Hand-over after visiting a drainage contractor

They survey sewers with their own crews and mend the machines in their own workshop. They want a pipe inspection crawler robot: a tethered, wheeled camera carriage whose camera can be raised. Together with similar firms I expect 200 a year.

- It works in round pipes of DN 400 to DN 600, with the camera on the pipe's centreline, set from the truck.
- It goes down through a 600 mm manhole opening and stands on the floor of a 1,000 mm chamber, tether attached. Two people handle it, so 35 kg at most.
- It clears debris 40 mm high, drives at 25 m/min or more and pulls 120 N on the tether along wet concrete.
- Their reels stay. They give 48 V at 5 A (240 W), with short peaks of 9 A. The 7 mm tether ends in a keyed six-contact plug with an M20 x 1.5 coupling, 28 mm across and 66 mm long, then a 92 mm bend guard. A stuck crawler is hauled back by the tether with up to 1,500 N.
- The camera looks straight ahead and up to 90° sideways. It follows a pipe joint round in 10 s or less, as many times as the operator likes, without unwinding. A knock must not wreck it.
- Lamps give 2,000 lm with the camera looking ahead. The driver also needs to see behind when reversing.
- IP68 to 10 m of water, -10 to +50 °C, grit everywhere. They want a warning before a leak kills the electronics.
- Tyres, wheel seals, the camera head and any exposed lead must be changed with hand tools. Repairs hurt them more than the purchase.

Aim for a factory cost of 8,000 euros without the reel, with all tooling written off over the first year's machines.

## Design

**What the pipe asks for**

The pipe sets the height of everything, so I start there. With tyres 200 mm across whose treads end 147 mm from the centreline, coned so that this corner lies 22 mm above the lowest point, the centre of a DN 400 pipe is 22 + √(200² − 147²) = 158 mm above the wheels' lowest line. In DN 600 the tyres bear further in, near 123 mm, where the tread has risen 2 mm, and the centre is at 2 + √(300² − 123²) = 276 mm. The lens has to travel 118 mm at least.

The wheel size comes from debris. The gears and the seal round them put the belly 53 mm below the axle. A 200 mm tyre leaves 47 mm; a 160 mm tyre would leave 27 mm and fail the 40. Two small middle wheels of 110 mm hang 2 mm below the belly. They're driven, so a ledge that would ground the hull meets a turning tyre.

**Four wheels from two motors**

A motor at each large wheel needs no gear train, but costs two more gearmotors, and two 42 mm motors abreast need 84 mm where the bay has 70. A chain each side needs a tensioner inside a sealed case. I take one motor a side, the two in tandem, each turning its middle axle by a 16:32 bevel pair. Idlers of 51 teeth carry the drive to the outer axles' 46-tooth gears, so all wheels of a side turn the same way.

The motor gives 4.7 N m at 102 rpm. Doubled, that is 9.4 N m, of which I count on 9. Both sides pull 18 / 0.1 = 180 N at 51 rpm, or 32 m/min. If one wheel takes the 15 N m peak, an axle gear's tooth sees 15,000 / 34.5 = 435 N, or 435 / (10 × 1.5 × 0.4) = 73 MPa. The bevel works harder: 4,700 / 8.4 = 560 N on a 7 mm face is about 250 MPa, and near 400 at the peak. Both sets are case-hardened 16MnCr5, and a double-row bearing sits close behind the pinion.

The worst bearing case is one wheel carrying all 25 kg at its outer edge. The outer bearing then takes 245 × 102.5 / 21 = 1,200 N, which a 6002 stands, with a static rating near 2,850. The inner 6802 takes 245 × 81.5 / 21 = 950 N, near the limit of so thin a bearing, about 1,100. At 28 kg it would be 1,060, so the first machine's weight decides whether a stronger one must go in. The axle sees about 245 × 61 / 204 = 73 MPa where the wheel's keyway begins. Axles are stainless 420, turned, with the seals' land hardened and ground against grit.

**Raising the camera without tipping it**

A single arm is the cheapest lift, but from DN 400 to DN 600 it would tip the roll axis by about 15°, with the lens some 460 mm from its pivot, and the camera could no longer follow a joint by rolling alone. A parallelogram of 240 mm arms keeps the axis level. From 2 to 61° it carries the lens from 132 to 334 mm.

The carrier, lamps and head weigh about 2.7 kg, so the arms need 2.7 × 9.81 × 0.24 = 6.4 N m when level. The drive is rated at 12, so it lifts even with dead struts. A spur train would need a brake; a single-start worm with a lead angle of 4.8° should hold by itself. With 26 wheel teeth and a 2 N m motor, 12 N m asks only 23% efficiency. The worm's thrust is then 12,000 / 19.6 = 610 N, taken by a 6200 bearing.

Two 50 N gas struts give about 4.4 N m with the arms down. Near the top they outweigh the head by about 4 N m, so the motor drives it down. The worm wheel sits on a tolerance ring that slips at 22 N m, so a knock turns the ring and spares the teeth.

**A head that never unwinds**

The head rolls about the pipe's axis, then tilts across it. Roll alone follows a joint. A plain cable with end stops would fail the endless turning, so a 12-way slip ring sits in the neck. Head motors, lens lamps and camera are controlled by a board inside the head, which keeps the wires through the ring few.

Both axes use the same 16 mm gearmotor, 0.35 N m at 25 rpm. Roll gets 0.35 × 49 / 15 = 1.1 N m, against an estimated 0.2 needed. Tilt gets 0.35 × 40 / 17 = 0.8 N m through a belt; half a kilogram 20 mm off the axis would ask 0.1. Roll turns in ball bearing and bush, tilt in two flanged ball bearings, and each axis has its own slipping ring.

**Made without dies**

The cost aim writes all tooling off over 200 machines. A 50,000-euro casting die would put 250 euros on each hull, and the bearing seats would still need milling. So hull, cases, deck, carrier, lamp pod and the head's fork are milled from 6061-T6; wheel hubs and the lens barrel are turned from it. In steel the 7 kg of hull, cases and deck would become about 20, and 25 kg would become 38, over the limit. The gear case and motor mount are each one shape for both sides, turned half round.

Lift arms are 304 plate, cut by laser; the rear pair is also milled and broached. Sleeves and seal carriers are turned 304. Axle gears, idlers and the small roll gears are hobbed, the latter from 42CrMo4, as is the turned worm. Only the tyres get moulds: a lugged rubber tread can't sensibly be machined, and a two-plate mould is modest. The large tyre is cured round a laser-cut aluminium core that bolts to the hub.

I buy motors, bevel pairs, worm wheel, bearings, seals, struts, slip ring, cameras, lamps, converter and connectors.

**Water, leads and the workshop**

Each wheel axle has two greased lip seals in a carrier that comes off from outside. Most static joints have O-rings. Hull and head are filled with dry nitrogen, and pressure sensors in both give the leak warning. A moisture sensor gives it for carrier and lamp pod.

The tether screws into a swivel that folds up 80°, which shortens the crawler in the chamber. A haul of 1,500 N puts 750 N on each ear, or 750 / (10 × 6.8) = 11 MPa in its hole, and bends the clevis's base to 750 × 10.4 / 134 = 58 MPa beside the penetrator's seat. Two supply cores and a data pair go on to a potted penetrator, a plain plug with an O-ring, whose flange the clevis holds against the hull. A 9 mm high-flex lead loops from deck to carrier between the arms, with a plug at each end.

Assembly runs from inside out: converter, modem and motor units into the bay; axles and gears from each side; gear cases and seals; tail and main board. The deck is built upside down with the whole lift drive and closes the hull on sixteen screws. Then come arms, carrier, lamps, head and wheels.

In service one M8 screw frees a large wheel, and once its key is lifted out, four M3 screws free its seals. Ten M4 screws part the tyre from the wheel. Two set screws release the head.

**Check against the brief**

- Centred in DN 400 to 600: met, 132 to 334 mm against 158 to 276.
- Manhole and chamber: met. Lift down, the section is 300 by about 225 mm, and some 20 higher where the flexible lead bows up; with the tail up it is 665 mm long and about 325 high.
- 35 kg: met on an estimate of 25. Generous walls may bring it to about 28, so the first one gets weighed.
- Debris of 40 mm: met, 45 under the middle tyres.
- Speed: met on the full tyre, 32 m/min. Not shown in DN 400, where it rolls on its 156 mm edge: 51 × π × 0.156 = 25.0 leaves nothing for wear or the motor's tolerance. To be tested there at 120 N, with a quicker gearmotor if it's too slow. Pull: the motors give 180 N, but 120 N needs a friction of 120 / 245 = 0.49. To be tested.
- Supply: met, 182 W for wheels, 25 for lamps, 15 for electronics and 17 lost make 239 W, with lift and head at rest. That is at 180 N; at the 120 N asked the wheels take about 182 × 120 / 180 = 121 W, which leaves room for the coils of the motors' relays. Moving the lift adds 0.94 × 24 = 23 W, and turning the head a few watts; at full pull either goes over the 240, so the controller must ease the wheels meanwhile. That, and the 9 A peaks: to be tested.
- Plug: met, M20 x 1.5 socket. Haul of 1,500 N: to be tested, since the pivot screws rely on their preload.
- Camera: met, 105° each way, a full turn in 8 s, endless. Knocks: to be tested.
- Light: met while cool, 2,520 lm from pod and lens lamps, less some 8% in their glass, or about 2,320; to be tested warm, since the pod's can dim by only 350 lm before the 2,000 is missed, as it is in still air above about 36 °C. Rear view: met, by a camera in the tower.
- IP68 to 10 m: missed. One bar is about twice what ordinary lip seals are made for, and the lift shaft and the head's axes have only one at each exit. Every exit needs seals rated for more than 1 bar; their extra drag on the head's motors has to be worked out, and the whole tested at 10 m.
- -10 to +50 °C: missed for the light, otherwise to be tested. The lamp pod runs hot standing in still air. Its lamp modules dim from 55 °C at their base and are off at 60, below the 65 or so at which metal burns a hand in a second; the light left then has to be measured. If they dim evenly, 350 lm are gone at about 56 °C, and the other 1,650 still make some 8 W of heat. Pod and carrier, about 0.04 m² at 10 W/m²K, shed 0.4 W per degree in still air, so at +50 °C only 6 × 0.4 = 2.4 W. The 2,000 lm hold up to about 56 − 8 / 0.4 = 36 °C. For +50 °C, pod and carrier need 8 / (6 × 10) = 0.13 m² of cooling surface, or lamps that make less heat, before release.
- Grit: to be tested. Wheel and lift seals have a dust lip; the head's have none, and their successors need one.
- Leak warning: to be tested. Carrier and lamp pod have no pressure sensor, so one moisture sensor low in the carrier, behind the head's socket, serves both, read over the head's data line. Grooves past the glued lamp modules let the pod's water down to it. It takes about 0.2 ml to fill a lamp's room up to its wire way, still below the optics, 0.4 on the floor of the well between and 0.1 at the sensor, so 0.7 ml in all. Hand-tool repairs: met. The tail's short exposed cores are potted into their penetrator, so clevis, swivel, socket, cores and penetrator are one ready-potted spare. Two M6 screws free it outside, two terminals and a plug under the deck. Changing it or the wheel seals lets the nitrogen out and it must be filled again; a middle tyre is bonded and comes with its hub.
- 8,000 euros: not costed. Die-free milling, shared shapes and stock gears serve it, but parts, assembly and the tyre moulds have to be priced before release.

Weak spots: nothing but friction in the worm holds the lift, which has to be tested on a rough drive, and the lift motor needs a brake if it creeps. There is no wheel brake, only shorted motors and gear friction. For work on a raised lift, a slit nylon tube 70 mm long comes in the box. With the lift at its top stop, 73 mm of a strut's rod lies bare; the tube clips over it, and the strut can't shorten. Should the worm let go with dead struts, the head's 3.1 N m would press on the tube with 3,100 / 74 = 42 N. Relays on the main board that close without power short the wheel motors after a stop too, which slows a roll but doesn't end it; the slope that gear friction holds has to be tested. The slip ring's body is kept from turning only by a squeezed silicone sleeve, 10.5 mm long in a room of 8.5. That stays open: its grip, also once the silicone has taken a set, must be measured against the brushes' drag, and the body keyed to the neck if it can slip.

The model that follows doesn't have the nylon tube, the seals for more than 1 bar, or the larger cooling surface or cooler lamps yet; they must be in it before release.

design.py (build123d, millimetres) builds the pieces and their assembly, and ends with product, the parts list, where each made piece names the folder of its shop programs. Its other words: bodies: what moves as one, the first standing still; joins: how the copies of a body hold; joints: a tree, each at 0 in the pose drawn; stops: copies that meet at the end of a range; loops: pins that close a linkage; couples: gears, screws, belts and cables; rolls: how it runs on the floor; cables: drawn only; order: each copy with the way it comes from, and how far; show: about six seconds of the product at work; along: threaded on before the wire is fixed; yearly: how many are made in a year; spec: the ratings, loads, sizes and flows of such a product; drives: what moves each axis; tools: tool points with their payload. Part 1 of 4:

FILE: design.py
"""Tethered six-wheel sewer inspection crawler with a parallelogram lift and a roll-and-tilt camera.

x points forward, y left, z up. Turned pieces are drawn as (radius, z) outlines about their own Z.
"""
from collections import defaultdict
from contextlib import contextmanager
from dataclasses import dataclass
from functools import cache
from math import acos, asin, atan, atan2, cos, degrees, hypot, pi, radians, sin, sqrt, tan

from build123d import *


X, Y, Z = (1, 0, 0), (0, 1, 0), (0, 0, 1)
BACK, RIGHT, DOWN = (-1, 0, 0), (0, -1, 0), (0, 0, -1)
BASE = (Align.CENTER, Align.CENTER, Align.MIN)

# ---------------------------------------------------------------- Standards
# ISO metric coarse threads: pitch, tap drill and clearance hole
PITCH = {2: 0.4, 2.5: 0.45, 3: 0.5, 4: 0.7, 5: 0.8, 6: 1, 8: 1.25}
TAP_DRILL = {2: 1.6, 2.5: 2.05, 3: 2.5, 4: 3.3, 5: 4.2, 6: 5, 8: 6.8}
CLEAR = {2: 2.4, 2.5: 2.9, 3: 3.4, 4: 4.5, 5: 5.5, 6: 6.6, 8: 9}
SINK = 2.24  # ISO 10642 head, in diameters
HEADS = {  # head diameter, head height and key
    "ISO4762": {3: (5.5, 3, 2.5), 4: (7, 4, 3), 5: (8.5, 5, 4), 6: (10, 6, 5), 8: (13, 8, 6)},
    "ISO7380": {4: (7.6, 2.2, 2.5), 5: (9.5, 2.75, 3), 6: (10.5, 3.3, 4)},
    "ISO7045": {2: (4, 1.6, 1.2), 2.5: (5, 2.1, 1.5)},
    "ISO10642": {2: (4.48, 1.24, 1.3), 2.5: (5.6, 1.55, 1.5), 3: (6.72, 1.86, 2), 4: (8.96, 2.48, 2.5)},
    "ISO4026": {3: (3, 0, 1.5), 4: (4, 0, 2)},
}
BEARINGS = {"6002": (15, 32, 9), "6802": (15, 24, 5), "608": (8, 22, 7), "6200": (10, 30, 9), "6801": (12, 21, 5), "3902": (15, 28, 10), "F6701": (12, 18, 4)}
GROOVES = {2: (2.7, 1.5), 1.5: (2, 1.15)}  # O-ring cord: width and depth of its groove
KEY_DEPTH = {5: (3, 2.3), 4: (2.5, 1.8)}  # DIN 6885 key: depth in the shaft and in the hub
SHAFT_SEAL = (15, 24, 5)
WIDE_WASHER = (5.3, 15, 1.2)  # DIN 9021 M5
LEAD_IN = 0.4
EDGE_BREAK = 0.3  # cut on the open edges of hull and deck, which are too large to tumble, and not drawn
BEARING_GRIP, GRIP = 0.01, 0.02  # interference of a bearing, and of a dowel, with its seat
END_PLAY = 0.2
SHAFT_FLAT = 0.5  # depth of the flat on the shafts of the head's motors
WAVE = 0.75  # height of a tolerance ring's waves, as fitted
GRIND = 0.1  # what the lathe leaves on a face that is hardened and ground

# ---------------------------------------------------------------- Hull and gear cases
AXLE_Z, AXLE_PITCH = 100, 145
AXLES = [-AXLE_PITCH, 0, AXLE_PITCH]
HULL_Y, HULL_BOTTOM, HULL_TOP = 47, 47, 144
HULL_REAR, HULL_FRONT = -196, 147
HORN_X, HORN_Y, HORN_BOTTOM, HORN_R = 188, 39, 57, 6.5
FLANK = [(95, HULL_BOTTOM), (125, HORN_BOTTOM, 20), (178, HORN_BOTTOM), (HORN_X, 70), (HORN_X, 122), (172, HULL_TOP)]
BAY_REAR, BAY_FRONT, BAY_Y, BAY_FLOOR, BAY_R = -180, 141, 35, 67, 11
CORD_LAND = 1.5
CASE_Y, CASE_CHAMFER, BOSS_Y, IDLER_BOSS_D = 66, 7, 68, 24
CHAMBER_Y, CHAMBER_GAP, WAIST_R = 58.7, 1, 9.5
CASE_SCREWS = [(way * x, z) for way in (-1, 1) for x, z in ((36, 130), (109, 130), (31, 64.5), (114, 64.5))]
CASE_SCREW_SEAT = 5.5

# ---------------------------------------------------------------- Wheel drive
MODULE, AXLE_TEETH, IDLER_TEETH, BACKLASH = 1.5, 46, 51, 0.08
IDLER_DROP = 6
IDLERS = [(way * AXLE_PITCH / 2, AXLE_Z - IDLER_DROP) for way in (-1, 1)]
GEAR_Y, GEAR_WIDTH, GEAR_NOSE_D, GEAR_KEY_L = 48, 10, 19.4, 12
AXLE_D, AXLE_COLLAR_D, STUB_D, STUB_FLAT = 15, 17.5, 12, 4.5
GEAR_SEAT_D = AXLE_D - 0.02  # the gear and the outer bearing slide on
LAND_D, WHEEL_SEAT_D, RAMP_L = 14.96, 14, 1.7  # bearings and seals pass the keyway and the seals' land without touching them
INNER_BEARING_Y, DRIVE_BEARING_Y, OUTER_BEARING_Y, BEARING_RELIEF_D, DRIVE_WAY_D = 42, 38, 61, 20, 26
IDLER_PIN, IDLER_PIN_Y, IDLER_BEARING_Y, IDLER_SPACER_D = (8, 22), 41, 49, 12
SEAL_CARRIER_D, SEAL_CARRIER_L, SEAL_CARRIER_PCD, SEAL_CARRIER_RING = 54, 14, 45, 35
SEAL_CARRIER_SEAT, SEAL_START, SEAL_THROAT_D = 3.5, 2.6, 15.4
BEVEL_MODULE, PINION_TEETH, CROWN_TEETH, BEVEL_FACE = 1.25, 16, 32, 7
PINION_HUB, CROWN_HUB = (15 + BEARING_GRIP, 30.8), (22, 22)  # diameter, and back face from the apex
CROWN_SCREW = 17.5
MOTOR_X, MOTOR_Y = 33, 10
MOUNT_X, MOUNT_Y, MOUNT_TOP, MOUNT_FOOT = (9, 21.3, 38), 34, 123, 7
MOUNT_SHELF = (53, 113)  # end and underside of the shelf that cools a wheel bridge
MOUNT_SCREWS, MOUNT_DOWELS = [(14.5, -26), (14.5, 26)], [(14.5, -12), (14.5, 14)]


@dataclass(frozen=True)
class Gearmotor:
    """Catalogue sizes of a bought gearmotor."""
    d: float
    length: float
    pilot: float
    shaft: float
    flat: float
    reach: float
    screw: float
    pcd: float
    count: int
    start: float


WHEEL_MOTOR = Gearmotor(d=42, length=106, pilot=25, shaft=8, flat=1, reach=18, screw=4, pcd=35, count=4, start=0)
LIFT_MOTOR = Gearmotor(d=36, length=85, pilot=22, shaft=8, flat=1, reach=16, screw=3, pcd=28, count=4, start=45)
HEAD_MOTOR = Gearmotor(d=16, length=44, pilot=6, shaft=3, flat=SHAFT_FLAT, reach=10, screw=2, pcd=11, count=2, start=90)

# ---------------------------------------------------------------- Wheels
TYRE_D, TYRE_Y, TYRE_WIDTH, TYRE_CROWN, TYRE_FACE_D = 200, 107, 40, (6, 16), 156
LUGS, LUG_GAP, LUG_DEPTH = 26, 8, 6.5
DISC_D, DISC_T, DISC_SPIGOT = 85, 3, 12
RIM_D, PILOT_D, CORE_D, CORE_T, CORE_KEYS = 76, 52, 156, 5, (118, 10, 18)  # keys: circle, count and size
DISC_PCD, TYRE_PCD, DISC_SEAT, AXLE_SCREW_SEAT = 37, 66, 7, 10
HUB_Y, HUB_SPACER_D, FLANGE_Y, FLANGE_T = 83, 50, 104, 7
AXLE_END = TYRE_Y + TYRE_WIDTH - DISC_SPIGOT
WHEEL_KEY_Y, WHEEL_KEY_L, MID_KEY_L = 100, 28, 8
MID_TYRE_D, MID_TYRE_Y, MID_TYRE_WIDTH, MID_TYRE_CROWN, MID_TYRE_FACE_D = 110, 72, 20, (2.5, 11), 94
MID_LUGS, MID_LUG_GAP, MID_LUG_DEPTH = 22, 4, 4
MID_RIM_D, MID_DISC_D, MID_DISC_T, MID_RECESS_D = 74, 81, 2, 58
MID_END = MID_TYRE_Y + MID_TYRE_WIDTH + MID_DISC_T
WHEEL_TURNS = {AXLE_PITCH: 52, -AXLE_PITCH: 4}

# ---------------------------------------------------------------- Deck
DECK_REAR, DECK_FRONT, DECK_Y, DECK_TOP = HULL_REAR, 167, 50, 149
DECK_SCREW_Y, DECK_SCREW_X, NOSE_SCREW_X = 42.5, (-186, -162, -10, 20, 55, 90, 125), 160
TOWER_REAR, TOWER_FRONT, TOWER_Y, TOWER_TOP, TOWER_CHAMFER = -139, -50, 38, 212, 2
STEP_REAR, STEP_TOP = -151, 184
RISER_FRONT, RISER_Y, RISER_TOP = -24, 43, 168
SPINE_Y, SPINE_TOP, SPINE_CHAMFER, TROUGH_Z, DECK_R = 27, 193, 7, 181, 6.5
BROW_X, HUMP_X, NOSE_X, NOSE_TOP = -56, (14, 26, 100), 122, 177
GLAND_AT, GLAND_RISE, BROW_Z = (-17, 194), 30, 206
CELL_Y, CELL_REAR, CELL_R = 19, -131, 8
CELLS = [(-57, 209.5), (-28, 203.5), (115, 177.5)]  # front end and roof of the three levels inside
DUCT_X, DUCT_Y, DUCT_TOP = (-38, -26), 24.8, 186  # takes the lift lead past the motor, ahead of the worm drive
NOSE_LAMP_Y, NOSE_LAMP_Z, DECK_VALVE_X = 10.5, 163, 92
REAR_CAMERA_Z = 198
LUG_AT, LUG_R, LUG_Y = (145, 160), 7, (26, 31)
NOSE_PAD_X, NOSE_PAD_Y, NOSE_PAD_TOP = (139, 162), 19, 150.5

# ---------------------------------------------------------------- Lift
LIFT_AT, GUIDE_AT, ARM_L, LIFT_ANGLE, LIFT_RANGE = (-72, 187), (-35, 158), 240, 53, (2, 61)
ARM_Y, ARM_W, ARM_T, ARM_ROOT_T, ARM_TIP_T = 49, 16, 8, 12, 4
ARM_KNEES, ARM_CRANK, ARM_STEPS, ARM_SQUARE = (73, 172), 19.5, (38, 224), 11
GUIDE_SLOT, GUIDE_SLOT_W = (135, 194), 7
PIVOT_D, PIVOT_BUSH_D, SLEEVE_D, SLEEVE_BORE, SLEEVE_SPIGOT = 8, 10, 12, 5.2, (8, 2)
STRUT_Y, STRUT_D, STRUT_EYE_W, STRUT_TUBE, STRUT_ROD_D, STRUT_ROD_L, STRUT_SPAN = 40, 15, 8, (14, 133), 6, 125, (150, 230)
LIFT_BUSH_D, LIFT_FLANGE_D = 22, 34
WORM_D, WORM_MODULE, WORM_L, WORM_CREST_L, WORM_HUB_D, WORM_WHEEL_TEETH, WORM_WHEEL_W = 18, 1.5, 27, 19, 14, 26, 12
WORM_HELIX = degrees(asin(WORM_MODULE / WORM_D))
WORM_LEAD = pi * WORM_MODULE / cos(radians(WORM_HELIX))
WORM_DROP = (WORM_D + WORM_WHEEL_TEETH * WORM_LEAD / pi) / 2
WORM_WHEEL_D, WORM_WHEEL_HUB, SLIP_SEAT_D, SLIP_RING_W = 43.4, (27, 12.8), 16, 16
STOP_SEAT_D, STOP_T, STOP_HUB_R, STOP_TIP_R, STOP_L = 20, 6, 16, 7, 33.6
WORM_ENDS, WORM_SCREW_X = (-24, 31), 21  # bearing shoulder and hub end, from the lift shaft
BRACKET_CHEEKS, BRACKET_Y, CHEEK_Y, BRACKET_T, CHEEK_TOP = ((-33, -21), (26, 33)), 31, 18.5, 6, 17.5
BRACKET_SCREWS = [(x, way * 26) for x in (-20, 22) for way in (-1, 1)]
KEEPER_H, KEEPER_T, KEEPER_PITCH, WORM_WAY_D = 34, 4, (28, 25), 24
CLIP_AT, CLIP_REACH, INNER_LEAD_D = (10, 9), 8, 5
POT_D, POT_T = 30, 5
LEAD_D, LEAD_LOOP = 9, (-12, 0, 294)  # a high-flex lead, which bends on 3.5 diameters or more all through the lift's travel
LEAD_PLUG = (16, 20)  # where the lead begins in its plug and where it leaves it, from the socket's seat

# ---------------------------------------------------------------- Carrier and lamp pod, from the roll axis at the carrier's face
GUIDE_PIN = (-9, 34)
LIFT_PIN = (GUIDE_PIN[0] + LIFT_AT[0] - GUIDE_AT[0], GUIDE_PIN[1] + LIFT_AT[1] - GUIDE_AT[1])
CARRIER_Y, CARRIER_T, CARRIER_REAR, CARRIER_R, EAR_R = 28, 26, -40, 29, 9
SHELF_Z, POD_REAR, LEAD_Z = 46, -34, 32
FIN_R, FIN_DEPTH, FIN_Z = 3, 2, (-6, 3, 12)
WELL_X, WELL_SIZE, WELL_DEPTH = -21, (14, 40), 24
POD_R, POD_W, POD_SEAM, POD_FACE, BEZEL_FRONT, BEZEL_SKIRT = 23, 98, 1, 9, 14, 2.5
POD_Z = SHELF_Z + POD_R
POD_FLUTES, POD_FLUTE_L, POD_SCREW_X, POD_SCREW_SEAT = (-72, -36, 0, 36, 72), 23, -7, 4.5
LAMP_Y, LAMP_D, LAMP_DEPTH, LAMP_BACK, LAMP_WIRE_Y = 23, 29, 17, (22, 35), 16.5
LAMP_GLASS, LAMP_WINDOW_D, LAMP_RING, LAMP_CORD, GLASS_PLAY, BEZEL_SCREW_Y = (36, 3), 31, 32, 2, 0.1, 44
LAMP_DRAIN = (6, 15, 2)  # width, reach below the lamp's axis, and depth behind the lamp module
MOISTURE_SENSOR, MOISTURE_Z = (8, 6, 1.5), -9  # its lower edge is 2 mm above the lowest point behind the head's socket

# ---------------------------------------------------------------- Neck and roll joint, along the roll axis from the carrier's face
ROLL_ANGLE = 8
COLLAR_D, COLLAR_T, COLLAR_PCD, COLLAR_SPIGOT, COLLAR_RING = 58, 9, 46, (28, 16), 31
SOCKET_DEPTH, PLUG_D, PLUG_L, PLUG_RING_X, LOCK_X = 22, 24, 15.5, -3, 4.5
MOUTH_D, MOUTH_RAMP = 25.5, (-0.6, 1.5)  # the plug's O-ring passes the lock screws' holes unsqueezed
INSERT_FLANGE, INSERT_BODY_L, INSERT_GAP, INSERT_SCREW_R, INSERT_ANGLES = (21.5, 1.5), 5, 2, 8.6, (0, 150)
NECK_D, NECK_FLATS, SHOULDER_D, SHOULDER_X = 34, 30, 48, (22, 26)
CLOCK_PIN, CLOCK_R, CLOCK_ANGLE = (5, 24), 20, 225
SLIP_RING, SLIP_RING_X, CONNECTOR_D, WIRE_BORE = (12.5, 18), 7, 12.5, 8
STATOR_SLEEVE_BORE, STATOR_SLEEVE_L = 9, 10.5  # the silicone sleeve behind the slip ring, before the plug squeezes it
ROTOR_STUB, ROTOR_FLATS = (5, 5), (4, 4.5)  # the slip ring's stub: diameter and length, and size and length of its two flats
DRIVER_D, DRIVER_BORE, DRIVER_SOCKET_L, DRIVER_PLAY, DRIVER_FLOAT, DRIVER_EDGE = 7, 4, 4, 0.2, 0.3, 0.3
TANG_FLATS, TANG_L, TANG_GAP, TANG_SLOT_L = 5.6, 2, 3.6, 9
ROLL_SEAL, ROLL_BEARING_X, SPINDLE_D, ROLL_BUSH, ROLL_BUSH_END = (17, 22, 3), 31, 15, (12, 14, 8), 64
SPINDLE_END = ROLL_BUSH_END - 0.5  # clear of the wall that drives the tang
THRUST_WASHER, THRUST_PLAY = (26, 44, 1.5), 0.05
HOUSING_D, HOUSING_FLANGE, HOUSING_PCD = 46, (65, 4), 58
CUP_D, CUP_BORE, CUP_L, GEAR_ROOM_D, PINION_ROOM_D = 53, 48.6, 7, 27, 10.4
ROLL_MODULE, ROLL_TEETH, ROLL_PINION_TEETH, ROLL_GEAR_X, ROLL_GEAR_W = 0.5, 49, 15, 37, 5
ROLL_PLAY, ROLL_MOTOR_ANGLE, PINION_BUSH = 0.1, -90, (5, 6, 4)
ROLL_MOTOR_R = ROLL_MODULE * (ROLL_TEETH + ROLL_PINION_TEETH) / 2 + ROLL_PLAY
PLATE_X, PLATE_T, PLATE_BORE, PLATE_SCREW_R, PLATE_SCREW_ANGLES = 42.5, 2, 23.5, 18, (30, 150)
TILT_X, TILT_RANGE = 134, 105

# ---------------------------------------------------------------- Fork and lens barrel, from the tilt axis
FORK_REAR, FORK_GAP_X, FORK_FRONT, FORK_Y, FORK_GAP_Y, FORK_Z, FORK_R = -89, -43, 33, 33, 25, 33, 16
COVER_REAR, COVER_Y, COVER_WALL, COVER_CHAMFER, COVER_SCREW_Y = -77, 44, 3, 2.5, 36.5
COVER_SCREW_X = (-68, -35, 2)
CHEEK_POCKET, CHEEK_FLOOR, CHEEK_R = (-69, 21, 21), 32, 6  # rear, front and half height
PAD_Y, LAND_Y, SPIGOT_Y, SPIGOT_WALL = 39, 39.9, 42, 1.5  # the steps under a cover; its O-ring lies round the last
FORK_BAY, FORK_BAY_Y = ((-69, -45), (-19, 12)), -16
HEAD_VALVE_AT = (-61, 12)
TILT_MOTOR_AT, TILT_PLATE, TILT_PLATE_PITCH, BELT_TAKE_UP = (-58.2, 2), (16.4, 35, 2), 27, 1
BELT_PITCH, PULLEY_TEETH, BELT_W, PULLEY_Y = 3, (17, 40), 6, 33.8
TRUNNION_D, TRUNNION_SEAT_D, TRUNNION_BORE, TILT_SEAL, TILT_WASHER, MAGNET = 12, 10, 8, (12, 18, 3), (12.1, 24, 1.5), (14, 3)
BARREL_D, BARREL_Y, BARREL_REAR, BARREL_FRONT, BARREL_CHAMFER = 66, 24, -28, 33, 5
BARREL_BORE, BARREL_FLOOR, CAMERA_SLOT, CAMERA_SLOT_DEPTH, CAMERA_SCREW_Y = 38, -24, (7.4, 54), 11, 23
RIB_X, RIB_PITCH, RIBS, RIB_GROOVE = -20, 5, 7, (2, 1.2)
RING_T, WINDOW, WINDOW_D, FLARE_D = 8, (41, 3), 32, 42
WINDOW_PLAY = 0.3  # the bonded window stays clear of the barrel, so that the ring's screws load the O-ring and not the glass
LENS_SEAL_LAND, LENS_SEAL_SLANT, LED_BOARD = 0.9, 28, (17, 6, 2)
RING_SCREWS = [(a * 17.5, b * 21.5) for a in (-1, 1) for b in (-1, 1)]
RING_SCREW_SEAT = 3.5
LED_AT, LED_WINDOW = (5.5, 25), (7, 1.5)
LENS_LEDS = [(a * LED_AT[0], b * LED_AT[1]) for a in (-1, 1) for b in (-1, 1)]

# ---------------------------------------------------------------- Tail, from its pivot
TAIL_AT, TAIL_RANGE = (-233, 110), 80
CLEVIS_BASE, CLEVIS_Y, CLEVIS_EARS, CLEVIS_R, CLEVIS_SCREW_Y = 8, 37, (15.2, 22), 14, 29
SWIVEL_D, SWIVEL_L, SWIVEL_NOSE, SWIVEL_Y, SWIVEL_SLOT, TAIL_PIVOT_D, TAIL_SLEEVE_BORE = 40, 58, 11, 15, 12, 10, 6.2
TETHER_PLUG_L, BEND_GUARD_L, TETHER_D = 66, 92, 7
SWIVEL_THROAT_D, PENETRATOR_H, TAIL_CORE_D = 14, 6, 2.4
PENETRATOR_D, PENETRATOR_FLANGE_D, CORE_WAY_D = 12, 15, 10

# ---------------------------------------------------------------- Boards and modules
BOARD_T = 1.6
MAIN_BOARD, MAIN_BOARD_LIFT = (140, 66), 3
MAIN_BOARD_HOLES = [(a * MOTOR_X, b * 28.5) for a in (-1, 1) for b in (-1, 1)]
MAIN_SOCKETS = {  # the end of the board, the place across it, and the pegs of a Micro-Fit 3.0 socket; those without are JST SH
    "power": (-1, 26, [0]), "modem": (-1, 15, []), "tower": (-1, 5, []), "lead": (-1, -8.5, [-2.35, 2.35]), "right motor": (-1, -24.5, [0]),
    "left motor": (1, 14, [0]), "lift motor": (1, -3, [0]), "nose lamps": (1, -17, []),
}
PEG_D, PEG_INSET = 3, 4.6
MODULE_SIZE, CONVERTER_X, MODEM_X = (58, 37, 11), -160.5, -78
MODULE_HOLES = [(a * 23.6, b * 13.1) for a in (-1, 1) for b in (-1, 1)]  # quarter-brick pattern
TERMINALS, TERMINAL_X = (9, 18, 14), 23  # the converter lies across the bay, behind the right motor
BRIDGES = [(end * 46, y + end * 1.3) for end, y, _ in (MAIN_SOCKETS["right motor"], MAIN_SOCKETS["left motor"])]
THERMAL_PAD = (13, 14)
HEAD_BOARD, HEAD_BOARD_X, HEAD_BOARD_T, HEAD_BOARD_LIFT, HEAD_BOARD_EYE = (72, 40), -16, 1, 2, 16
HEAD_BOARD_HOLES = [(-25, -16), (-25, 16), (31, 15)]
HEAD_SOCKETS = {"tilt motor": (-36, -12.7), "power": (-36, -3.9), "bus": (-36, 3.9), "roll motor": (-36, 12.7), "camera": (2, 3.7), "LEDs": (2, -4.8)}  # mouths


# ================================================================ Holes
@dataclass(frozen=True)
class Holes:
    """Like holes: mouths, the way in, and the drill's size and depth; then what follows the drill."""
    name: str
    at: list
    along: tuple
    d: float
    depth: float
    thread: float = 0
    pitch: float = 0
    length: float = 0
    ream: float = 0
    sink: float = 0
    seat: tuple = ()
    point: float = 118


def tapped(name, at, along, m, length, pitch=None, depth=None, **more):
    core = m - pitch if pitch else TAP_DRILL[m]
    pitch = pitch or PITCH[m]
    return Holes(name, at, along, core, depth or round(length + 1.7 * pitch, 1), thread=m, pitch=pitch, length=length, **more)


def outer_seat(bearing):
    return BEARINGS[bearing][1] - BEARING_GRIP


def reamed(name, at, along, d, length, relief=0.7):
    return Holes(name, at, along, round(d * 2) / 2 - 0.25, length + relief, ream=d, length=length, sink=d + 0.6)


def clearance(name, at, along, m, thickness, sunk=False, **more):
    return Holes(name, at, along, CLEAR[m], thickness + 0.5, sink=SINK * m if sunk else 0, **more)


def bolt_circle(pcd, count, start=0.0):
    return [polar(pcd / 2, start + 360 * k / count) for k in range(count)]


def polar(r, angle):
    return r * cos(radians(angle)), r * sin(radians(angle))


def on_face(points, z):
    return [(x, y, z) for x, y in points]


def motor_holes(motor):
    return bolt_circle(motor.pcd, motor.count, motor.start)


def drill(*groups):
    """Cuts holes into the part that is being built."""
    for h in groups:
        mouth = h.seat[0] if h.seat else h.thread or h.ream or h.d
        rim = [(0, 0), (h.sink / 2, 0), (mouth / 2, (h.sink - mouth) / 2)] if h.sink else [(0, 0), (mouth / 2, 0)]
        step = h.seat[1] if h.seat else h.length
        wall = [(mouth / 2, step), (h.d / 2, step)] if step else []
        tool = solid_of([*rim, *wall, (h.d / 2, h.depth), (0, h.depth + h.d / 2 / tan(radians(h.point / 2)))])
        add([Plane(p, z_dir=h.along).location * tool for p in h.at], mode=Mode.SUBTRACT)


# ================================================================ Shared features
def solid_of(outline):
    return Solid.revolve(Face(Wire.make_polygon([(r, 0, z) for r, z in outline])), 360, Axis.Z)


def turned(outline, mode=Mode.ADD):
    with BuildSketch(Plane.XZ) as half:
        Polygon(*outline, align=None)
    revolve(half.sketch, Axis.Z, mode=mode)


def stepped(outside, inside=(), edge=LEAD_IN):
    """The outline of a turned piece from (diameter, from, to) lengths, with its outer corners chamfered."""
    bore = inside or [(0, outside[0][1], outside[-1][2])]
    corners = [(d / 2, z) for d, *span in outside for z in span] + [(d / 2, z) for d, *span in bore for z in span][::-1]
    corners = [Vector(*p) for k, p in enumerate(corners) if p != corners[k - 1]]
    outline = []
    for before, p, after in zip(corners[-1:] + corners, corners, corners[1:] + corners):
        a, b = before - p, after - p
        size = min(edge, 0.45 * a.length, 0.45 * b.length)
        cut = p.X > 0 and b.cross(a).Z > 0 and size > 0.15
        outline += [p + a.normalized() * size, p + b.normalized() * size] if cut else [p]
    return [(p.X, p.Y) for p in outline]


def block(x, y, z, mode=Mode.ADD):
    with Locations((min(x), min(y), min(z))):
        Box(abs(x[1] - x[0]), abs(y[1] - y[0]), abs(z[1] - z[0]), align=Align.MIN, mode=mode)


def side_plane(y):
    """Sketch plane with x forward and z up; its normal points to the right."""
    return Plane.XZ.offset(-y)


def slab(sketch, plane, amount, mode=Mode.ADD):
    extrude(plane * sketch, amount, dir=plane.z_dir, mode=mode)


def rounded_box(x, y, r):
    with BuildSketch() as s:
        with Locations((sum(x) / 2, sum(y) / 2)):
            RectangleRounded(abs(x[1] - x[0]), abs(y[1] - y[0]), r)
    return s.sketch


def discs(points, d):
    with BuildSketch() as s:
        with Locations(*points):
            Circle(d / 2)
    return s.sketch


def rounded_polygon(points):
    """Corners (x, y) or (x, y, radius)."""
    with BuildSketch() as s:
        Polygon(*[p[:2] for p in points], align=None)
        for x, y, *radius in points:
            if radius:
                fillet(s.vertices().sort_by_distance((x, y, 0))[0], radius[0])
    return s.sketch


def grown(sketch, by):
    return Face(sketch.faces()[0].outer_wire().offset_2d(by))


def groove(opening, cord, land=CORD_LAND):
    return grown(opening, land + GROOVES[cord][0]) - grown(opening, land)


def ring_groove(points, bore, cord=1.5):
    mean, width = bore + cord, GROOVES[cord][0]
    return discs(points, mean + width) - discs(points, mean - width)


def seat(points, along, d, depth):
    """Bearing or spigot seats with their lead-in."""
    tool = solid_of([(0, 0), (d / 2 + LEAD_IN, 0), (d / 2, LEAD_IN), (d / 2, depth), (0, depth)])
    add([Plane(p, z_dir=along).location * tool for p in points], mode=Mode.SUBTRACT)


def shaft_keyway(d, width, middle, length):
    with BuildSketch(Plane.YZ.offset(d / 2 - KEY_DEPTH[width][0])) as slot:
        with Locations((0, middle)):
            SlotOverall(length, width, rotation=90)
    extrude(slot.sketch, width, mode=Mode.SUBTRACT)


def hub_keyway(d, width, span):
    block((0, d / 2 + KEY_DEPTH[width][1]), (-width / 2, width / 2), span, Mode.SUBTRACT)


def d_bore(d):
    """The hole for a D shaft, with the flat toward +Y and room for retaining compound."""
    with BuildSketch() as hole:
        Circle(d / 2 + 0.02)
        with Locations((0, d + 0.02 - SHAFT_FLAT)):
            Rectangle(d, d, mode=Mode.SUBTRACT)
    return hole.sketch


def half_tooth(module, teeth, backlash, radius):
    """Half the angle that a 20 degree involute tooth takes up at a radius."""
    pitch_r, alpha = module * teeth / 2, radians(20)
    at = acos(min(1, pitch_r * cos(alpha) / radius))
    return degrees((pi * module / 2 - backlash) / (2 * pitch_r) + tan(alpha) - alpha - tan(at) + at)


def gear_outline(module, teeth, backlash):
    """Involute teeth, the first on +X."""
    r = module * teeth / 2
    root, tip = r - 1.25 * module, r + module
    start = max(root, r * cos(radians(20)))
    flank = [(radius, half_tooth(module, teeth, backlash, radius)) for radius in (start, (start + tip) / 2, tip)]
    edges = []
    for k in range(teeth):
        at, then = 360 * k / teeth, 360 * (k + 1) / teeth
        rise, fall = [polar(a, at - b) for a, b in flank], [polar(a, at + b) for a, b in flank[::-1]]
        floor = [polar(root, at + flank[0][1]), polar(root, then - flank[0][1])]
        gap = [fall[-1], *floor, polar(start, then - flank[0][1])] if start > root else floor
        edges += [Edge.make_three_point_arc(*rise), Edge.make_line(rise[-1], fall[0]), Edge.make_three_point_arc(*fall)]
        edges += [Edge.make_line(a, b) for a, b in zip(gap, gap[1:])]
    return Face(Wire(edges))


def tip_diameter(module, teeth):
    return module * (teeth + 2)


def cut_teeth(module, teeth, backlash, span):
    gaps = discs([(0, 0)], tip_diameter(module, teeth) + 2) - gear_outline(module, teeth, backlash)
    slab(gaps, Plane.XY.offset(span[0]), span[1] - span[0], Mode.SUBTRACT)


# ================================================================ Hull
def flank_outline():
    return rounded_polygon(FLANK + [(-x, *rest) for x, *rest in FLANK[::-1]])


def bay_outline():
    return rounded_box((BAY_REAR, BAY_FRONT), (-BAY_Y, BAY_Y), BAY_R)


def both_ends(points, z):
    """Points of the front half, and the same turned half round for the rear."""
    return [(way * x, way * y, z) for way in (1, -1) for x, y in points]


DECK_SCREWS = [(x, way * DECK_SCREW_Y) for x in DECK_SCREW_X for way in (-1, 1)]
NOSE_SCREWS = [(NOSE_SCREW_X, way * DECK_SCREW_Y) for way in (-1, 1)]
CLEVIS_SCREWS = [(HULL_REAR, way * CLEVIS_SCREW_Y, TAIL_AT[1]) for way in (-1, 1)]
HULL_HOLES = [
    tapped("deck screws", on_face(DECK_SCREWS + NOSE_SCREWS, HULL_TOP), DOWN, 4, 8.2),
    tapped("motor mount screws", both_ends(MOUNT_SCREWS, BAY_FLOOR), DOWN, 5, 10.3),
    reamed("motor mount dowels", both_ends(MOUNT_DOWELS, BAY_FLOOR), DOWN, 4 - GRIP, 6, relief=0.02),
    tapped("module screws", on_face([p for x, y in MODULE_HOLES for p in ((MODEM_X + x, y), (CONVERTER_X + y, x))], BAY_FLOOR), DOWN, 3, 5.8),
    *[tapped("gear case screws", [(x, way * HULL_Y, z) for x, z in CASE_SCREWS], (0, -way, 0), 4, 7.6) for way in (-1, 1)],
    *[reamed("idler pins", [(x, way * HULL_Y, z) for x, z in IDLERS], (0, -way, 0), IDLER_PIN[0] - GRIP, HULL_Y - IDLER_PIN_Y) for way in (-1, 1)],
    tapped("clevis screws", CLEVIS_SCREWS, X, 6, 9.6),
    Holes("penetrator", [(HULL_REAR, 0, TAIL_AT[1])], X, 11.7, 17.7, ream=PENETRATOR_D + 0.03, length=17, sink=13.4),
]


def make_hull():
    tail = [(HULL_REAR, HULL_TOP), (HULL_REAR, FLANK[3][1]), (HULL_REAR + 10, HORN_BOTTOM), *[(-x, *rest) for x, *rest in FLANK[1::-1]]]
    with BuildPart() as hull:
        slab(rounded_polygon(FLANK + tail), side_plane(HULL_Y), 2 * HULL_Y)
        # The carrier folds down between the two horns
        slab(rounded_box((HULL_FRONT, 2 * HORN_X), (-HORN_Y, HORN_Y), HORN_R), Plane.XY, HULL_TOP, Mode.SUBTRACT)
        slab(bay_outline(), Plane.XY.offset(HULL_TOP), BAY_FLOOR - HULL_TOP, Mode.SUBTRACT)
        slab(groove(bay_outline(), 2, 1.3), Plane.XY.offset(HULL_TOP), -GROOVES[2][1], Mode.SUBTRACT)
        for way in (-1, 1):
            seat([(x, way * HULL_Y, AXLE_Z) for x in AXLES[::2]], (0, -way, 0), outer_seat("6802"), HULL_Y - INNER_BEARING_Y)
            seat([(0, way * HULL_Y, AXLE_Z)], (0, -way, 0), outer_seat("6002"), HULL_Y - DRIVE_BEARING_Y)
        slab(discs([(0, AXLE_Z)], DRIVE_WAY_D), side_plane(HULL_Y), 2 * HULL_Y, Mode.SUBTRACT)
        for y in (INNER_BEARING_Y, 1 - INNER_BEARING_Y):
            slab(discs([(x, AXLE_Z) for x in AXLES[::2]], BEARING_RELIEF_D), side_plane(y), 1, Mode.SUBTRACT)
        drill(*HULL_HOLES)
    return hull.part


@cache
def chamber_outline():
    with BuildSketch() as chamber:
        add(discs([(x, AXLE_Z) for x in AXLES], tip_diameter(MODULE, AXLE_TEETH) + 2 * CHAMBER_GAP))
        add(discs(IDLERS, tip_diameter(MODULE, IDLER_TEETH) + 2 * CHAMBER_GAP))
        fillet([v for v in chamber.vertices() if abs(v.Y - AXLE_Z) > 2 * IDLER_DROP - 4], WAIST_R)
    return chamber.sketch


IDLER_STOP_Y = IDLER_BEARING_Y + BEARINGS["608"][2] + END_PLAY
SEAL_CARRIER_SCREWS = bolt_circle(SEAL_CARRIER_PCD, 4, 45)
CASE_HOLES = [
    clearance("case screws", [(x, CASE_Y, z) for x, z in CASE_SCREWS], RIGHT, 4, CASE_Y - HULL_Y, seat=(8, CASE_SCREW_SEAT)),
    tapped("seal carrier screws", [(x + u, BOSS_Y, AXLE_Z + v) for x in AXLES for u, v in SEAL_CARRIER_SCREWS], RIGHT, 3, 6.3),
    reamed("idler pins", [(x, IDLER_STOP_Y, z) for x, z in IDLERS], Y, IDLER_PIN[0] + 0.03, 7.3),
]


def make_gear_case():
    axles = [(x, AXLE_Z) for x in AXLES]
    with BuildPart() as case:
        slab(flank_outline(), side_plane(CASE_Y), CASE_Y - HULL_Y)
        chamfer(case.edges().group_by(Axis.Y)[-1], CASE_CHAMFER)
        slab(discs(axles, SEAL_CARRIER_D) + discs(IDLERS, IDLER_BOSS_D), side_plane(BOSS_Y), BOSS_Y - CASE_Y)
        slab(chamber_outline(), side_plane(CHAMBER_Y), CHAMBER_Y - HULL_Y, Mode.SUBTRACT)
        slab(discs(IDLERS, IDLER_SPACER_D), side_plane(CHAMBER_Y), CHAMBER_Y - IDLER_STOP_Y)
        slab(groove(chamber_outline(), 2), side_plane(HULL_Y), -GROOVES[2][1], Mode.SUBTRACT)
        slab(ring_groove(axles, SEAL_CARRIER_RING), side_plane(BOSS_Y), GROOVES[1.5][1], Mode.SUBTRACT)
        seat([(x, BOSS_Y, z) for x, z in axles], RIGHT, outer_seat("6002"), BOSS_Y - HULL_Y)
        drill(*CASE_HOLES)
    return case.part


MOUNT_HOLES = [
    clearance("motor screws", [(MOUNT_X[1], MOTOR_Y + u, AXLE_Z + v) for u, v in motor_holes(WHEEL_MOTOR)], X, 4, MOTOR_X - MOUNT_X[1]),
    clearance("foot screws", on_face(MOUNT_SCREWS, BAY_FLOOR), Z, 5, MOUNT_FOOT),
    reamed("dowels", on_face(MOUNT_DOWELS, BAY_FLOOR), Z, 4.03, MOUNT_FOOT + 1),
    tapped("board screws", on_face(MAIN_BOARD_HOLES[2:], MOUNT_TOP), DOWN, 3, 6.3),
]
PILOT_DEPTH = MOTOR_X - MOUNT_X[1] - BEARINGS["3902"][2]


def make_motor_mount():
    # A double-row bearing close behind the pinion's teeth takes their load and its moment; the motor's shaft only drives
    with BuildPart() as mount:
        block(MOUNT_X[1:], (-MOUNT_Y, MOUNT_Y), (BAY_FLOOR, MOUNT_TOP))
        block(MOUNT_X[:2], (-MOUNT_Y, MOUNT_Y), (BAY_FLOOR, BAY_FLOOR + MOUNT_FOOT))
        block((MOUNT_X[2], MOUNT_SHELF[0]), (-MOUNT_Y, MOUNT_Y), (MOUNT_SHELF[1], MOUNT_TOP))
        slab(discs([(MOTOR_Y, AXLE_Z)], WHEEL_MOTOR.d + 0.6), Plane.YZ.offset(MOTOR_X), MOTOR_X, Mode.SUBTRACT)
        seat([(MOTOR_X, MOTOR_Y, AXLE_Z)], BACK, WHEEL_MOTOR.pilot + 0.04, PILOT_DEPTH)
        seat([(MOUNT_X[1], MOTOR_Y, AXLE_Z)], X, outer_seat("3902"), BEARINGS["3902"][2])
        drill(*MOUNT_HOLES)
    return mount.part


# ================================================================ Axles and gears; z is the distance from the hull's side
def outboard(y):
    return y - HULL_Y


GEAR_KEY_Z = outboard(GEAR_Y) + GEAR_KEY_L / 2 + LEAD_IN
MID_KEY_Z = outboard((HUB_Y + MID_END) / 2)
CROWN_BACK = outboard(MOTOR_Y + CROWN_HUB[1])
LAND = (outboard(OUTER_BEARING_Y) + BEARINGS["6002"][2], outboard(HUB_Y))
AXLE_HOLES = [tapped("wheel screw", [(0, 0, outboard(AXLE_END))], DOWN, 8, 17, sink=8.6)]
DRIVE_AXLE_HOLES = [tapped("wheel screw", [(0, 0, outboard(MID_END) - END_PLAY)], DOWN, 5, 10, sink=5.6)]


def axle_middle(land_end, stock):
    """The collar, the seat of gear and bearing, and the seals' land, which is hardened and plunge ground."""
    seat_d = GEAR_SEAT_D + 2 * stock
    return [(AXLE_COLLAR_D, 0, outboard(GEAR_Y)), (seat_d, outboard(GEAR_Y), LAND[0]), (seat_d if stock else LAND_D, LAND[0], land_end)]


def axle_outline(stock=0.0):
    return stepped([(AXLE_D, outboard(INNER_BEARING_Y), 0), *axle_middle(LAND[1] - RAMP_L - 3 * stock, stock), (WHEEL_SEAT_D, LAND[1], outboard(AXLE_END))])


def drive_axle_outline(stock=0.0):
    return stepped([(STUB_D - 0.02, CROWN_BACK - 13, CROWN_BACK), (AXLE_D, CROWN_BACK, 0), *axle_middle(LAND[1], stock),
                    (STUB_D - 0.02, LAND[1], outboard(MID_END) - END_PLAY)])


def make_axle():
    with BuildPart() as axle:
        turned(axle_outline())
        shaft_keyway(AXLE_D, 5, GEAR_KEY_Z, GEAR_KEY_L)
        shaft_keyway(WHEEL_SEAT_D, 5, outboard(WHEEL_KEY_Y), WHEEL_KEY_L)
        drill(*AXLE_HOLES)
    return axle.part


def make_drive_axle():
    with BuildPart() as axle:
        turned(drive_axle_outline())
        shaft_keyway(AXLE_D, 5, GEAR_KEY_Z, GEAR_KEY_L)
        shaft_keyway(STUB_D, 4, MID_KEY_Z, MID_KEY_L)
        block((-STUB_D, STUB_D), (-STUB_D, 0.02 - STUB_FLAT), (2 * CROWN_BACK, CROWN_BACK), Mode.SUBTRACT)
        drill(*DRIVE_AXLE_HOLES)
    return axle.part


GEAR_LENGTH = OUTER_BEARING_Y - GEAR_Y - END_PLAY
GEAR_BORE = AXLE_D
IDLER_BORE, IDLER_SEAT = outer_seat("608"), IDLER_BEARING_Y + BEARINGS["608"][2] - GEAR_Y


def axle_gear_blank(stock=0.0):
    return stepped([(tip_diameter(MODULE, AXLE_TEETH), 0, GEAR_WIDTH), (GEAR_NOSE_D, GEAR_WIDTH, GEAR_LENGTH)], [(GEAR_BORE - 2 * stock, 0, GEAR_LENGTH)])


def idler_blank(stock=0.0):
    return stepped([(tip_diameter(MODULE, IDLER_TEETH), 0, GEAR_WIDTH)], [(IDLER_BORE - 2 * stock, 0, IDLER_SEAT), (IDLER_BORE - 3, IDLER_SEAT, GEAR_WIDTH)])


def make_axle_gear():
    with BuildPart() as gear:
        turned(axle_gear_blank())
        hub_keyway(AXLE_D, 5, (0, GEAR_LENGTH))
        cut_teeth(MODULE, AXLE_TEETH, BACKLASH, (0, GEAR_WIDTH))
    return gear.part


def make_idler():
    with BuildPart() as gear:
        turned(idler_blank())
        cut_teeth(MODULE, IDLER_TEETH, BACKLASH, (0, GEAR_WIDTH))
    return gear.part


BEARING_PROUD = OUTER_BEARING_Y + BEARINGS["6002"][2] - BOSS_Y
SEAL_END = SEAL_START + 2 * SHAFT_SEAL[2]
SEAL_CARRIER = stepped([(SEAL_CARRIER_D, 0, SEAL_CARRIER_L)],
                       [(BEARINGS["6002"][1] + 0.04, 0, BEARING_PROUD), (SHAFT_SEAL[1], BEARING_PROUD, SEAL_END), (SEAL_THROAT_D, SEAL_END, SEAL_CARRIER_L)])
SEAL_CARRIER_HOLES = [clearance("screws", on_face(SEAL_CARRIER_SCREWS, SEAL_CARRIER_L), DOWN, 3, SEAL_CARRIER_L, seat=(6, SEAL_CARRIER_SEAT))]


def make_seal_carrier():
    with BuildPart() as carrier:
        turned(SEAL_CARRIER)
        drill(*SEAL_CARRIER_HOLES)
    return carrier.part


# ================================================================ Wheels
HUB_L, HUB_FLANGE = AXLE_END - HUB_Y, (FLANGE_Y - HUB_Y, FLANGE_Y + FLANGE_T - HUB_Y)
DISC_SCREWS, TYRE_SCREWS = bolt_circle(DISC_PCD, 6, 8), bolt_circle(TYRE_PCD, 4)
PILOT_END = HUB_L - END_PLAY  # short of the disc, so that the disc clamps the tyre's core
WHEEL_HUB = stepped([(HUB_SPACER_D, 0, HUB_FLANGE[0]), (DISC_D, *HUB_FLANGE), (RIM_D, HUB_FLANGE[1], HUB_L - CORE_T),
                     (PILOT_D - 0.2, HUB_L - CORE_T, PILOT_END)], [(WHEEL_SEAT_D + 0.03, 0, PILOT_END)], 0.6)
WHEEL_HUB_HOLES = [
    tapped("disc screws", on_face(DISC_SCREWS, PILOT_END), DOWN, 4, 9.2),
    tapped("tyre screws", on_face(TYRE_SCREWS, HUB_L - CORE_T), DOWN, 4, 11.2, depth=HUB_L - CORE_T - HUB_FLANGE[0] + 0.5),
]
SPANNER_HOLES = [Holes("pin spanner hole", [(*polar(HUB_SPACER_D / 2, a), HUB_FLANGE[0] - 7)], (*polar(-1, a), 0), 3, 5) for a in range(45, 360, 90)]
DISC_L = DISC_SPIGOT + DISC_T
HUB_DISC = stepped([(RIM_D, 0, DISC_SPIGOT), (DISC_D, DISC_SPIGOT, DISC_L)], [(CLEAR[8], 0, DISC_L - AXLE_SCREW_SEAT), (14, DISC_L - AXLE_SCREW_SEAT, DISC_L)], 0.6)
HUB_DISC_HOLES = [
    clearance("disc screws", on_face(DISC_SCREWS, DISC_L), DOWN, 4, DISC_L, seat=(7.5, DISC_SEAT)),
    clearance("tyre screws", on_face(TYRE_SCREWS, DISC_L), DOWN, 4, DISC_L, sunk=True),
]
MID_L, MID_WEB = MID_END - MID_TYRE_Y, HUB_Y - MID_TYRE_Y
MIDDLE_HUB = stepped([(MID_RIM_D, 0, MID_TYRE_WIDTH), (MID_DISC_D, MID_TYRE_WIDTH, MID_L)], [(MID_RECESS_D, 0, MID_WEB), (STUB_D, MID_WEB, MID_L)])
MIDDLE_HUB_HOLES = [
    Holes("mud holes", on_face(DISC_SCREWS, MID_L), DOWN, 7, MID_L - MID_WEB + 0.5),
    Holes("pin spanner holes", on_face(TYRE_SCREWS, MID_L), DOWN, 3, 6),
]


def make_wheel_hub():
    with BuildPart() as hub:
        turned(WHEEL_HUB)
        hub_keyway(WHEEL_SEAT_D, 5, (0, HUB_L))
        drill(*WHEEL_HUB_HOLES, *SPANNER_HOLES)
    return hub.part


def make_hub_disc():
    with BuildPart() as disc:
        turned(HUB_DISC)
        drill(*HUB_DISC_HOLES)
    return disc.part

def make_middle_hub():
    with BuildPart() as hub:
        turned(MIDDLE_HUB)
        hub_keyway(STUB_D, 4, (0, MID_L))
        drill(*MIDDLE_HUB_HOLES)
    return hub.part


def tyre_section(r, face, width, crown, inner):
    """Chamfered at the inner shoulder, and curved toward the outer face to lie on a pipe's wall. crown: where it is widest, and where the curve begins."""
    return rounded_polygon([(inner, 0), (r - crown[0] * 0.6, 0), (r, crown[0]), (r - 0.2, crown[1], width * 0.55), (face, width), (inner, width)])


def tread(d, width, crown, face_d, bore, lugs, gap, depth, start):
    """A solid tyre with grooves across it."""
    r, face = d / 2, face_d / 2
    revolve(Plane.XZ * tyre_section(r, face, width, crown, bore / 2), Axis.Z)
    floor = rounded_polygon([(r - depth - 0.3, 0), (r + 1, 0), (r + 1, width), (face - depth / 2, width), (r - depth, crown[1], width * 0.4), (r - depth, crown[0])])
    cutter = Solid.extrude((side_plane(gap / 2) * floor).face(), (0, -gap, 0))
    with PolarLocations(0, lugs, start):
        add(cutter, mode=Mode.SUBTRACT)


CORE_Z = AXLE_END - CORE_T - TYRE_Y


def make_tyre_core():
    # The rubber is moulded round it and keys through its holes
    with BuildPart() as core:
        with BuildSketch():
            Circle(CORE_D / 2)
            Circle(PILOT_D / 2, mode=Mode.SUBTRACT)
            add(discs(TYRE_SCREWS, 5), mode=Mode.SUBTRACT)
            add(discs(bolt_circle(*CORE_KEYS[:2]), CORE_KEYS[2]), mode=Mode.SUBTRACT)
        extrude(amount=CORE_T)
    return core.part


def make_tyre():
    core = Pos(0, 0, CORE_Z) * make_tyre_core()
    with BuildPart() as tyre:
        tread(TYRE_D, TYRE_WIDTH, TYRE_CROWN, TYRE_FACE_D, RIM_D + 0.2, LUGS, LUG_GAP, LUG_DEPTH, -2.5)
        Cylinder(DISC_D / 2 + 0.4, FLANGE_Y + FLANGE_T - TYRE_Y, align=BASE, mode=Mode.SUBTRACT)
        add(core, mode=Mode.SUBTRACT)
    return tyre.part


def make_middle_tyre():
    with BuildPart() as tyre:
        tread(MID_TYRE_D, MID_TYRE_WIDTH, MID_TYRE_CROWN, MID_TYRE_FACE_D, MID_RIM_D + 0.1, MID_LUGS, MID_LUG_GAP, MID_LUG_DEPTH, 0)
    return tyre.part


# ================================================================ Deck
GLAND_WAY = (cos(radians(GLAND_RISE)), 0, sin(radians(GLAND_RISE)))
GLAND_MOUTH = (GLAND_AT[0], 0, GLAND_AT[1])
NOSE_LAMPS = [(NOSE_X, way * NOSE_LAMP_Y, NOSE_LAMP_Z) for way in (-1, 1)]
DECK_HOLES = [
    clearance("deck screws", on_face(DECK_SCREWS, DECK_TOP), DOWN, 4, DECK_TOP - HULL_TOP, sunk=True),
    clearance("nose screws", on_face(NOSE_SCREWS, DECK_TOP), DOWN, 4, DECK_TOP - HULL_TOP),
    tapped("fill valve", [(DECK_VALVE_X, 0, SPINE_TOP)], DOWN, 10, 9, pitch=1, depth=17),
    tapped("bracket screws", [(LIFT_AT[0] + x, y, HULL_TOP) for x, y in BRACKET_SCREWS], Z, 4, 7.2),
    *[tapped("guide arm pivot", [(GUIDE_AT[0], way * RISER_Y, GUIDE_AT[1])], (0, -way, 0), 5, 12) for way in (-1, 1)],
    *[clearance("strut pivot", [(LUG_AT[0], way * LUG_Y[1], LUG_AT[1])], (0, -way, 0), 5, LUG_Y[1] - LUG_Y[0]) for way in (-1, 1)],
    tapped("nose lamps", NOSE_LAMPS, BACK, 14, 14, pitch=1),
    tapped("rear camera", [(TOWER_REAR, 0, REAR_CAMERA_Z)], X, 16, 11, pitch=1),
    tapped("lead socket", [GLAND_MOUTH], tuple(-v for v in GLAND_WAY), 16, 10, pitch=1.5, depth=19),
]


def sleeve_seats(points, along):
    """Bored seats for the spigots of pivot sleeves."""
    seat(points, along, SLEEVE_SPIGOT[0], SLEEVE_SPIGOT[1] + END_PLAY)


def deck_pivots(way):
    return [(GUIDE_AT[0], way * RISER_Y, GUIDE_AT[1]), (LUG_AT[0], way * LUG_Y[1], LUG_AT[1])]


def spine_outline():
    lean = tan(radians(GLAND_RISE))
    brow, foot = [GLAND_AT[0] - (z - GLAND_AT[1]) * lean for z in (BROW_Z, TROUGH_Z)]
    return rounded_polygon([(STEP_REAR, HULL_TOP), (NOSE_X, HULL_TOP), (NOSE_X, NOSE_TOP), (HUMP_X[2], SPINE_TOP), (HUMP_X[1], SPINE_TOP),
                            (HUMP_X[0], TROUGH_Z, DECK_R), (foot, TROUGH_Z, DECK_R), (brow, BROW_Z), (BROW_X, TOWER_TOP),
                            (TOWER_REAR, TOWER_TOP), (TOWER_REAR, STEP_TOP), (STEP_REAR, STEP_TOP)])


def deck_plan(*steps):
    """Plan of what stands on the flange, from corners of its left side."""
    left = [(STEP_REAR, TOWER_Y, 3), *steps, (NOSE_X, SPINE_Y, 3)]
    return rounded_polygon([(x, -y, *r) for x, y, *r in left] + left[::-1])


def chamfer_along_x(x, y, z, size):
    for way in (-1, 1):
        wedge = rounded_polygon([(way * (y - size - 1), z + 1), (way * (y + 1), z + 1), (way * (y + 1), z - size - 1)])
        slab(wedge, Plane.YZ.offset(x[0]), x[1] - x[0], Mode.SUBTRACT)


def make_deck():
    with BuildPart() as deck:
        # Tower for the worm wheel, spine for the lift motor
        slab(deck_plan((TOWER_FRONT, TOWER_Y, 4), (TOWER_FRONT, SPINE_Y, DECK_R)), Plane.XY.offset(HULL_TOP), TOWER_TOP - HULL_TOP)
        slab(spine_outline(), side_plane(DECK_Y), 2 * DECK_Y, Mode.INTERSECT)
        chamfer_along_x((HUMP_X[0], NOSE_X), SPINE_Y, SPINE_TOP, SPINE_CHAMFER)
        chamfer_along_x((STEP_REAR, TOWER_FRONT), TOWER_Y, TOWER_TOP, TOWER_CHAMFER)
        # Risers for the guide arms, flange and strut lugs
        riser = deck_plan((TOWER_FRONT - 8, TOWER_Y, DECK_R), (TOWER_FRONT + 2, RISER_Y, 3), (RISER_FRONT, RISER_Y, 4), (RISER_FRONT, SPINE_Y, DECK_R))
        slab(riser, Plane.XY.offset(HULL_TOP), RISER_TOP - HULL_TOP)
        slab(rounded_box((DECK_REAR, DECK_FRONT), (-DECK_Y, DECK_Y), 4), Plane.XY.offset(HULL_TOP), DECK_TOP - HULL_TOP)
        slab(rounded_box(NOSE_PAD_X, (-NOSE_PAD_Y, NOSE_PAD_Y), 4), Plane.XY.offset(DECK_TOP), NOSE_PAD_TOP - DECK_TOP)
        lug = rounded_polygon([(LUG_AT[0] - LUG_R, DECK_TOP), (LUG_AT[0] + LUG_R, DECK_TOP),
                               (LUG_AT[0] + LUG_R, LUG_AT[1] + LUG_R, LUG_R - 1), (LUG_AT[0] - LUG_R, LUG_AT[1] + LUG_R, LUG_R - 1)])
        for y in (LUG_Y[1], -LUG_Y[0]):
            slab(lug, side_plane(y), LUG_Y[1] - LUG_Y[0])
        for front, roof in CELLS:
            slab(rounded_box((CELL_REAR, front), (-CELL_Y, CELL_Y), CELL_R), Plane.XY.offset(HULL_TOP), roof - HULL_TOP, Mode.SUBTRACT)
        slab(rounded_box(DUCT_X, (0, DUCT_Y), 5.5), Plane.XY.offset(HULL_TOP), DUCT_TOP - HULL_TOP, Mode.SUBTRACT)
        for way in (-1, 1):
            seat([(LIFT_AT[0], way * TOWER_Y, LIFT_AT[1])], (0, -way, 0), LIFT_BUSH_D, TOWER_Y)
            sleeve_seats(deck_pivots(way), (0, -way, 0))
        drill(*DECK_HOLES)
    return deck.part


# ================================================================ Lift drive
SHAFT_END = ARM_Y + ARM_ROOT_T - END_PLAY
SLIP_SEAT, STOP_END = (-WORM_WHEEL_W / 2 - 0.5, WORM_WHEEL_HUB[1]), WORM_WHEEL_HUB[1] + STOP_T
LIFT_SHAFT_HOLES = [tapped("arm screw", [(0, 0, way * SHAFT_END)], (0, 0, -way), 5, 10, sink=5.6) for way in (-1, 1)]
BUSH_IN, BUSH_OUT = CELL_Y - TOWER_Y, ARM_Y - TOWER_Y - END_PLAY
BUSH_SEAL_Z = BUSH_OUT - SHAFT_SEAL[2] - 0.5
BUSH_RING_Z, BUSH_SEAT_D = -4, LIFT_BUSH_D + 0.05
LIFT_BUSH = stepped([(BUSH_SEAT_D, BUSH_IN + 0.5, BUSH_RING_Z - 1), (LIFT_BUSH_D - 2.3, BUSH_RING_Z - 1, BUSH_RING_Z + 1), (BUSH_SEAT_D, BUSH_RING_Z + 1, 0),
                     (LIFT_FLANGE_D, 0, BUSH_OUT)], [(AXLE_D + 0.04, BUSH_IN + 0.5, BUSH_SEAL_Z), (SHAFT_SEAL[1], BUSH_SEAL_Z, BUSH_OUT)], 0.3)
SLIP_RING_Z = 1.5 - WORM_WHEEL_W / 2
WORM_TAIL, WORM_JOURNAL_X = WORM_ENDS[0] - BEARINGS["6200"][2] + END_PLAY, WORM_ENDS[1] - BEARINGS["6801"][2]
WORM_JOURNALS = [(BEARINGS["6200"][0], WORM_TAIL, WORM_ENDS[0]), (BEARINGS["6801"][0] - 0.01, WORM_JOURNAL_X - END_PLAY, WORM_ENDS[1])]
WORM_HOLES = [
    tapped("end screw", [(0, 0, WORM_TAIL)], Z, 5, 10),
    reamed("motor shaft", [(0, 0, WORM_ENDS[1])], DOWN, LIFT_MOTOR.shaft + 0.02, 14.5),
    tapped("set screw", [(0, WORM_HUB_D / 2, WORM_SCREW_X)], RIGHT, 4, 5),
]
WORM_ROOT_WIDTH = WORM_LEAD / 2 + BACKLASH - 2.5 * WORM_MODULE * tan(radians(20))
BRACKET_TOP = HULL_TOP - LIFT_AT[1] + WORM_DROP
KEEPER_SCREWS = [(a * KEEPER_PITCH[0] / 2, b * KEEPER_PITCH[1] / 2) for a in (-1, 1) for b in (-1, 1)]
CLIP_SCREW = (CLIP_AT[0], CLIP_AT[1] + CLIP_REACH, BRACKET_TOP - BRACKET_T)
BRACKET_HOLES = [
    clearance("bracket screws", on_face(BRACKET_SCREWS, BRACKET_TOP), DOWN, 4, BRACKET_T),
    clearance("motor screws", [(BRACKET_CHEEKS[1][1], *p) for p in motor_holes(LIFT_MOTOR)], BACK, 3, 7),
    tapped("clip screw", [CLIP_SCREW], Z, 3, BRACKET_T + 1),
    tapped("keeper screws", [(BRACKET_CHEEKS[0][0], *p) for p in KEEPER_SCREWS], X, 4, 9.5, depth=BRACKET_CHEEKS[0][1] - BRACKET_CHEEKS[0][0] + 0.5),
]
KEEPER_HOLES = [clearance("screws", on_face(KEEPER_SCREWS, KEEPER_T), DOWN, 4, KEEPER_T)]
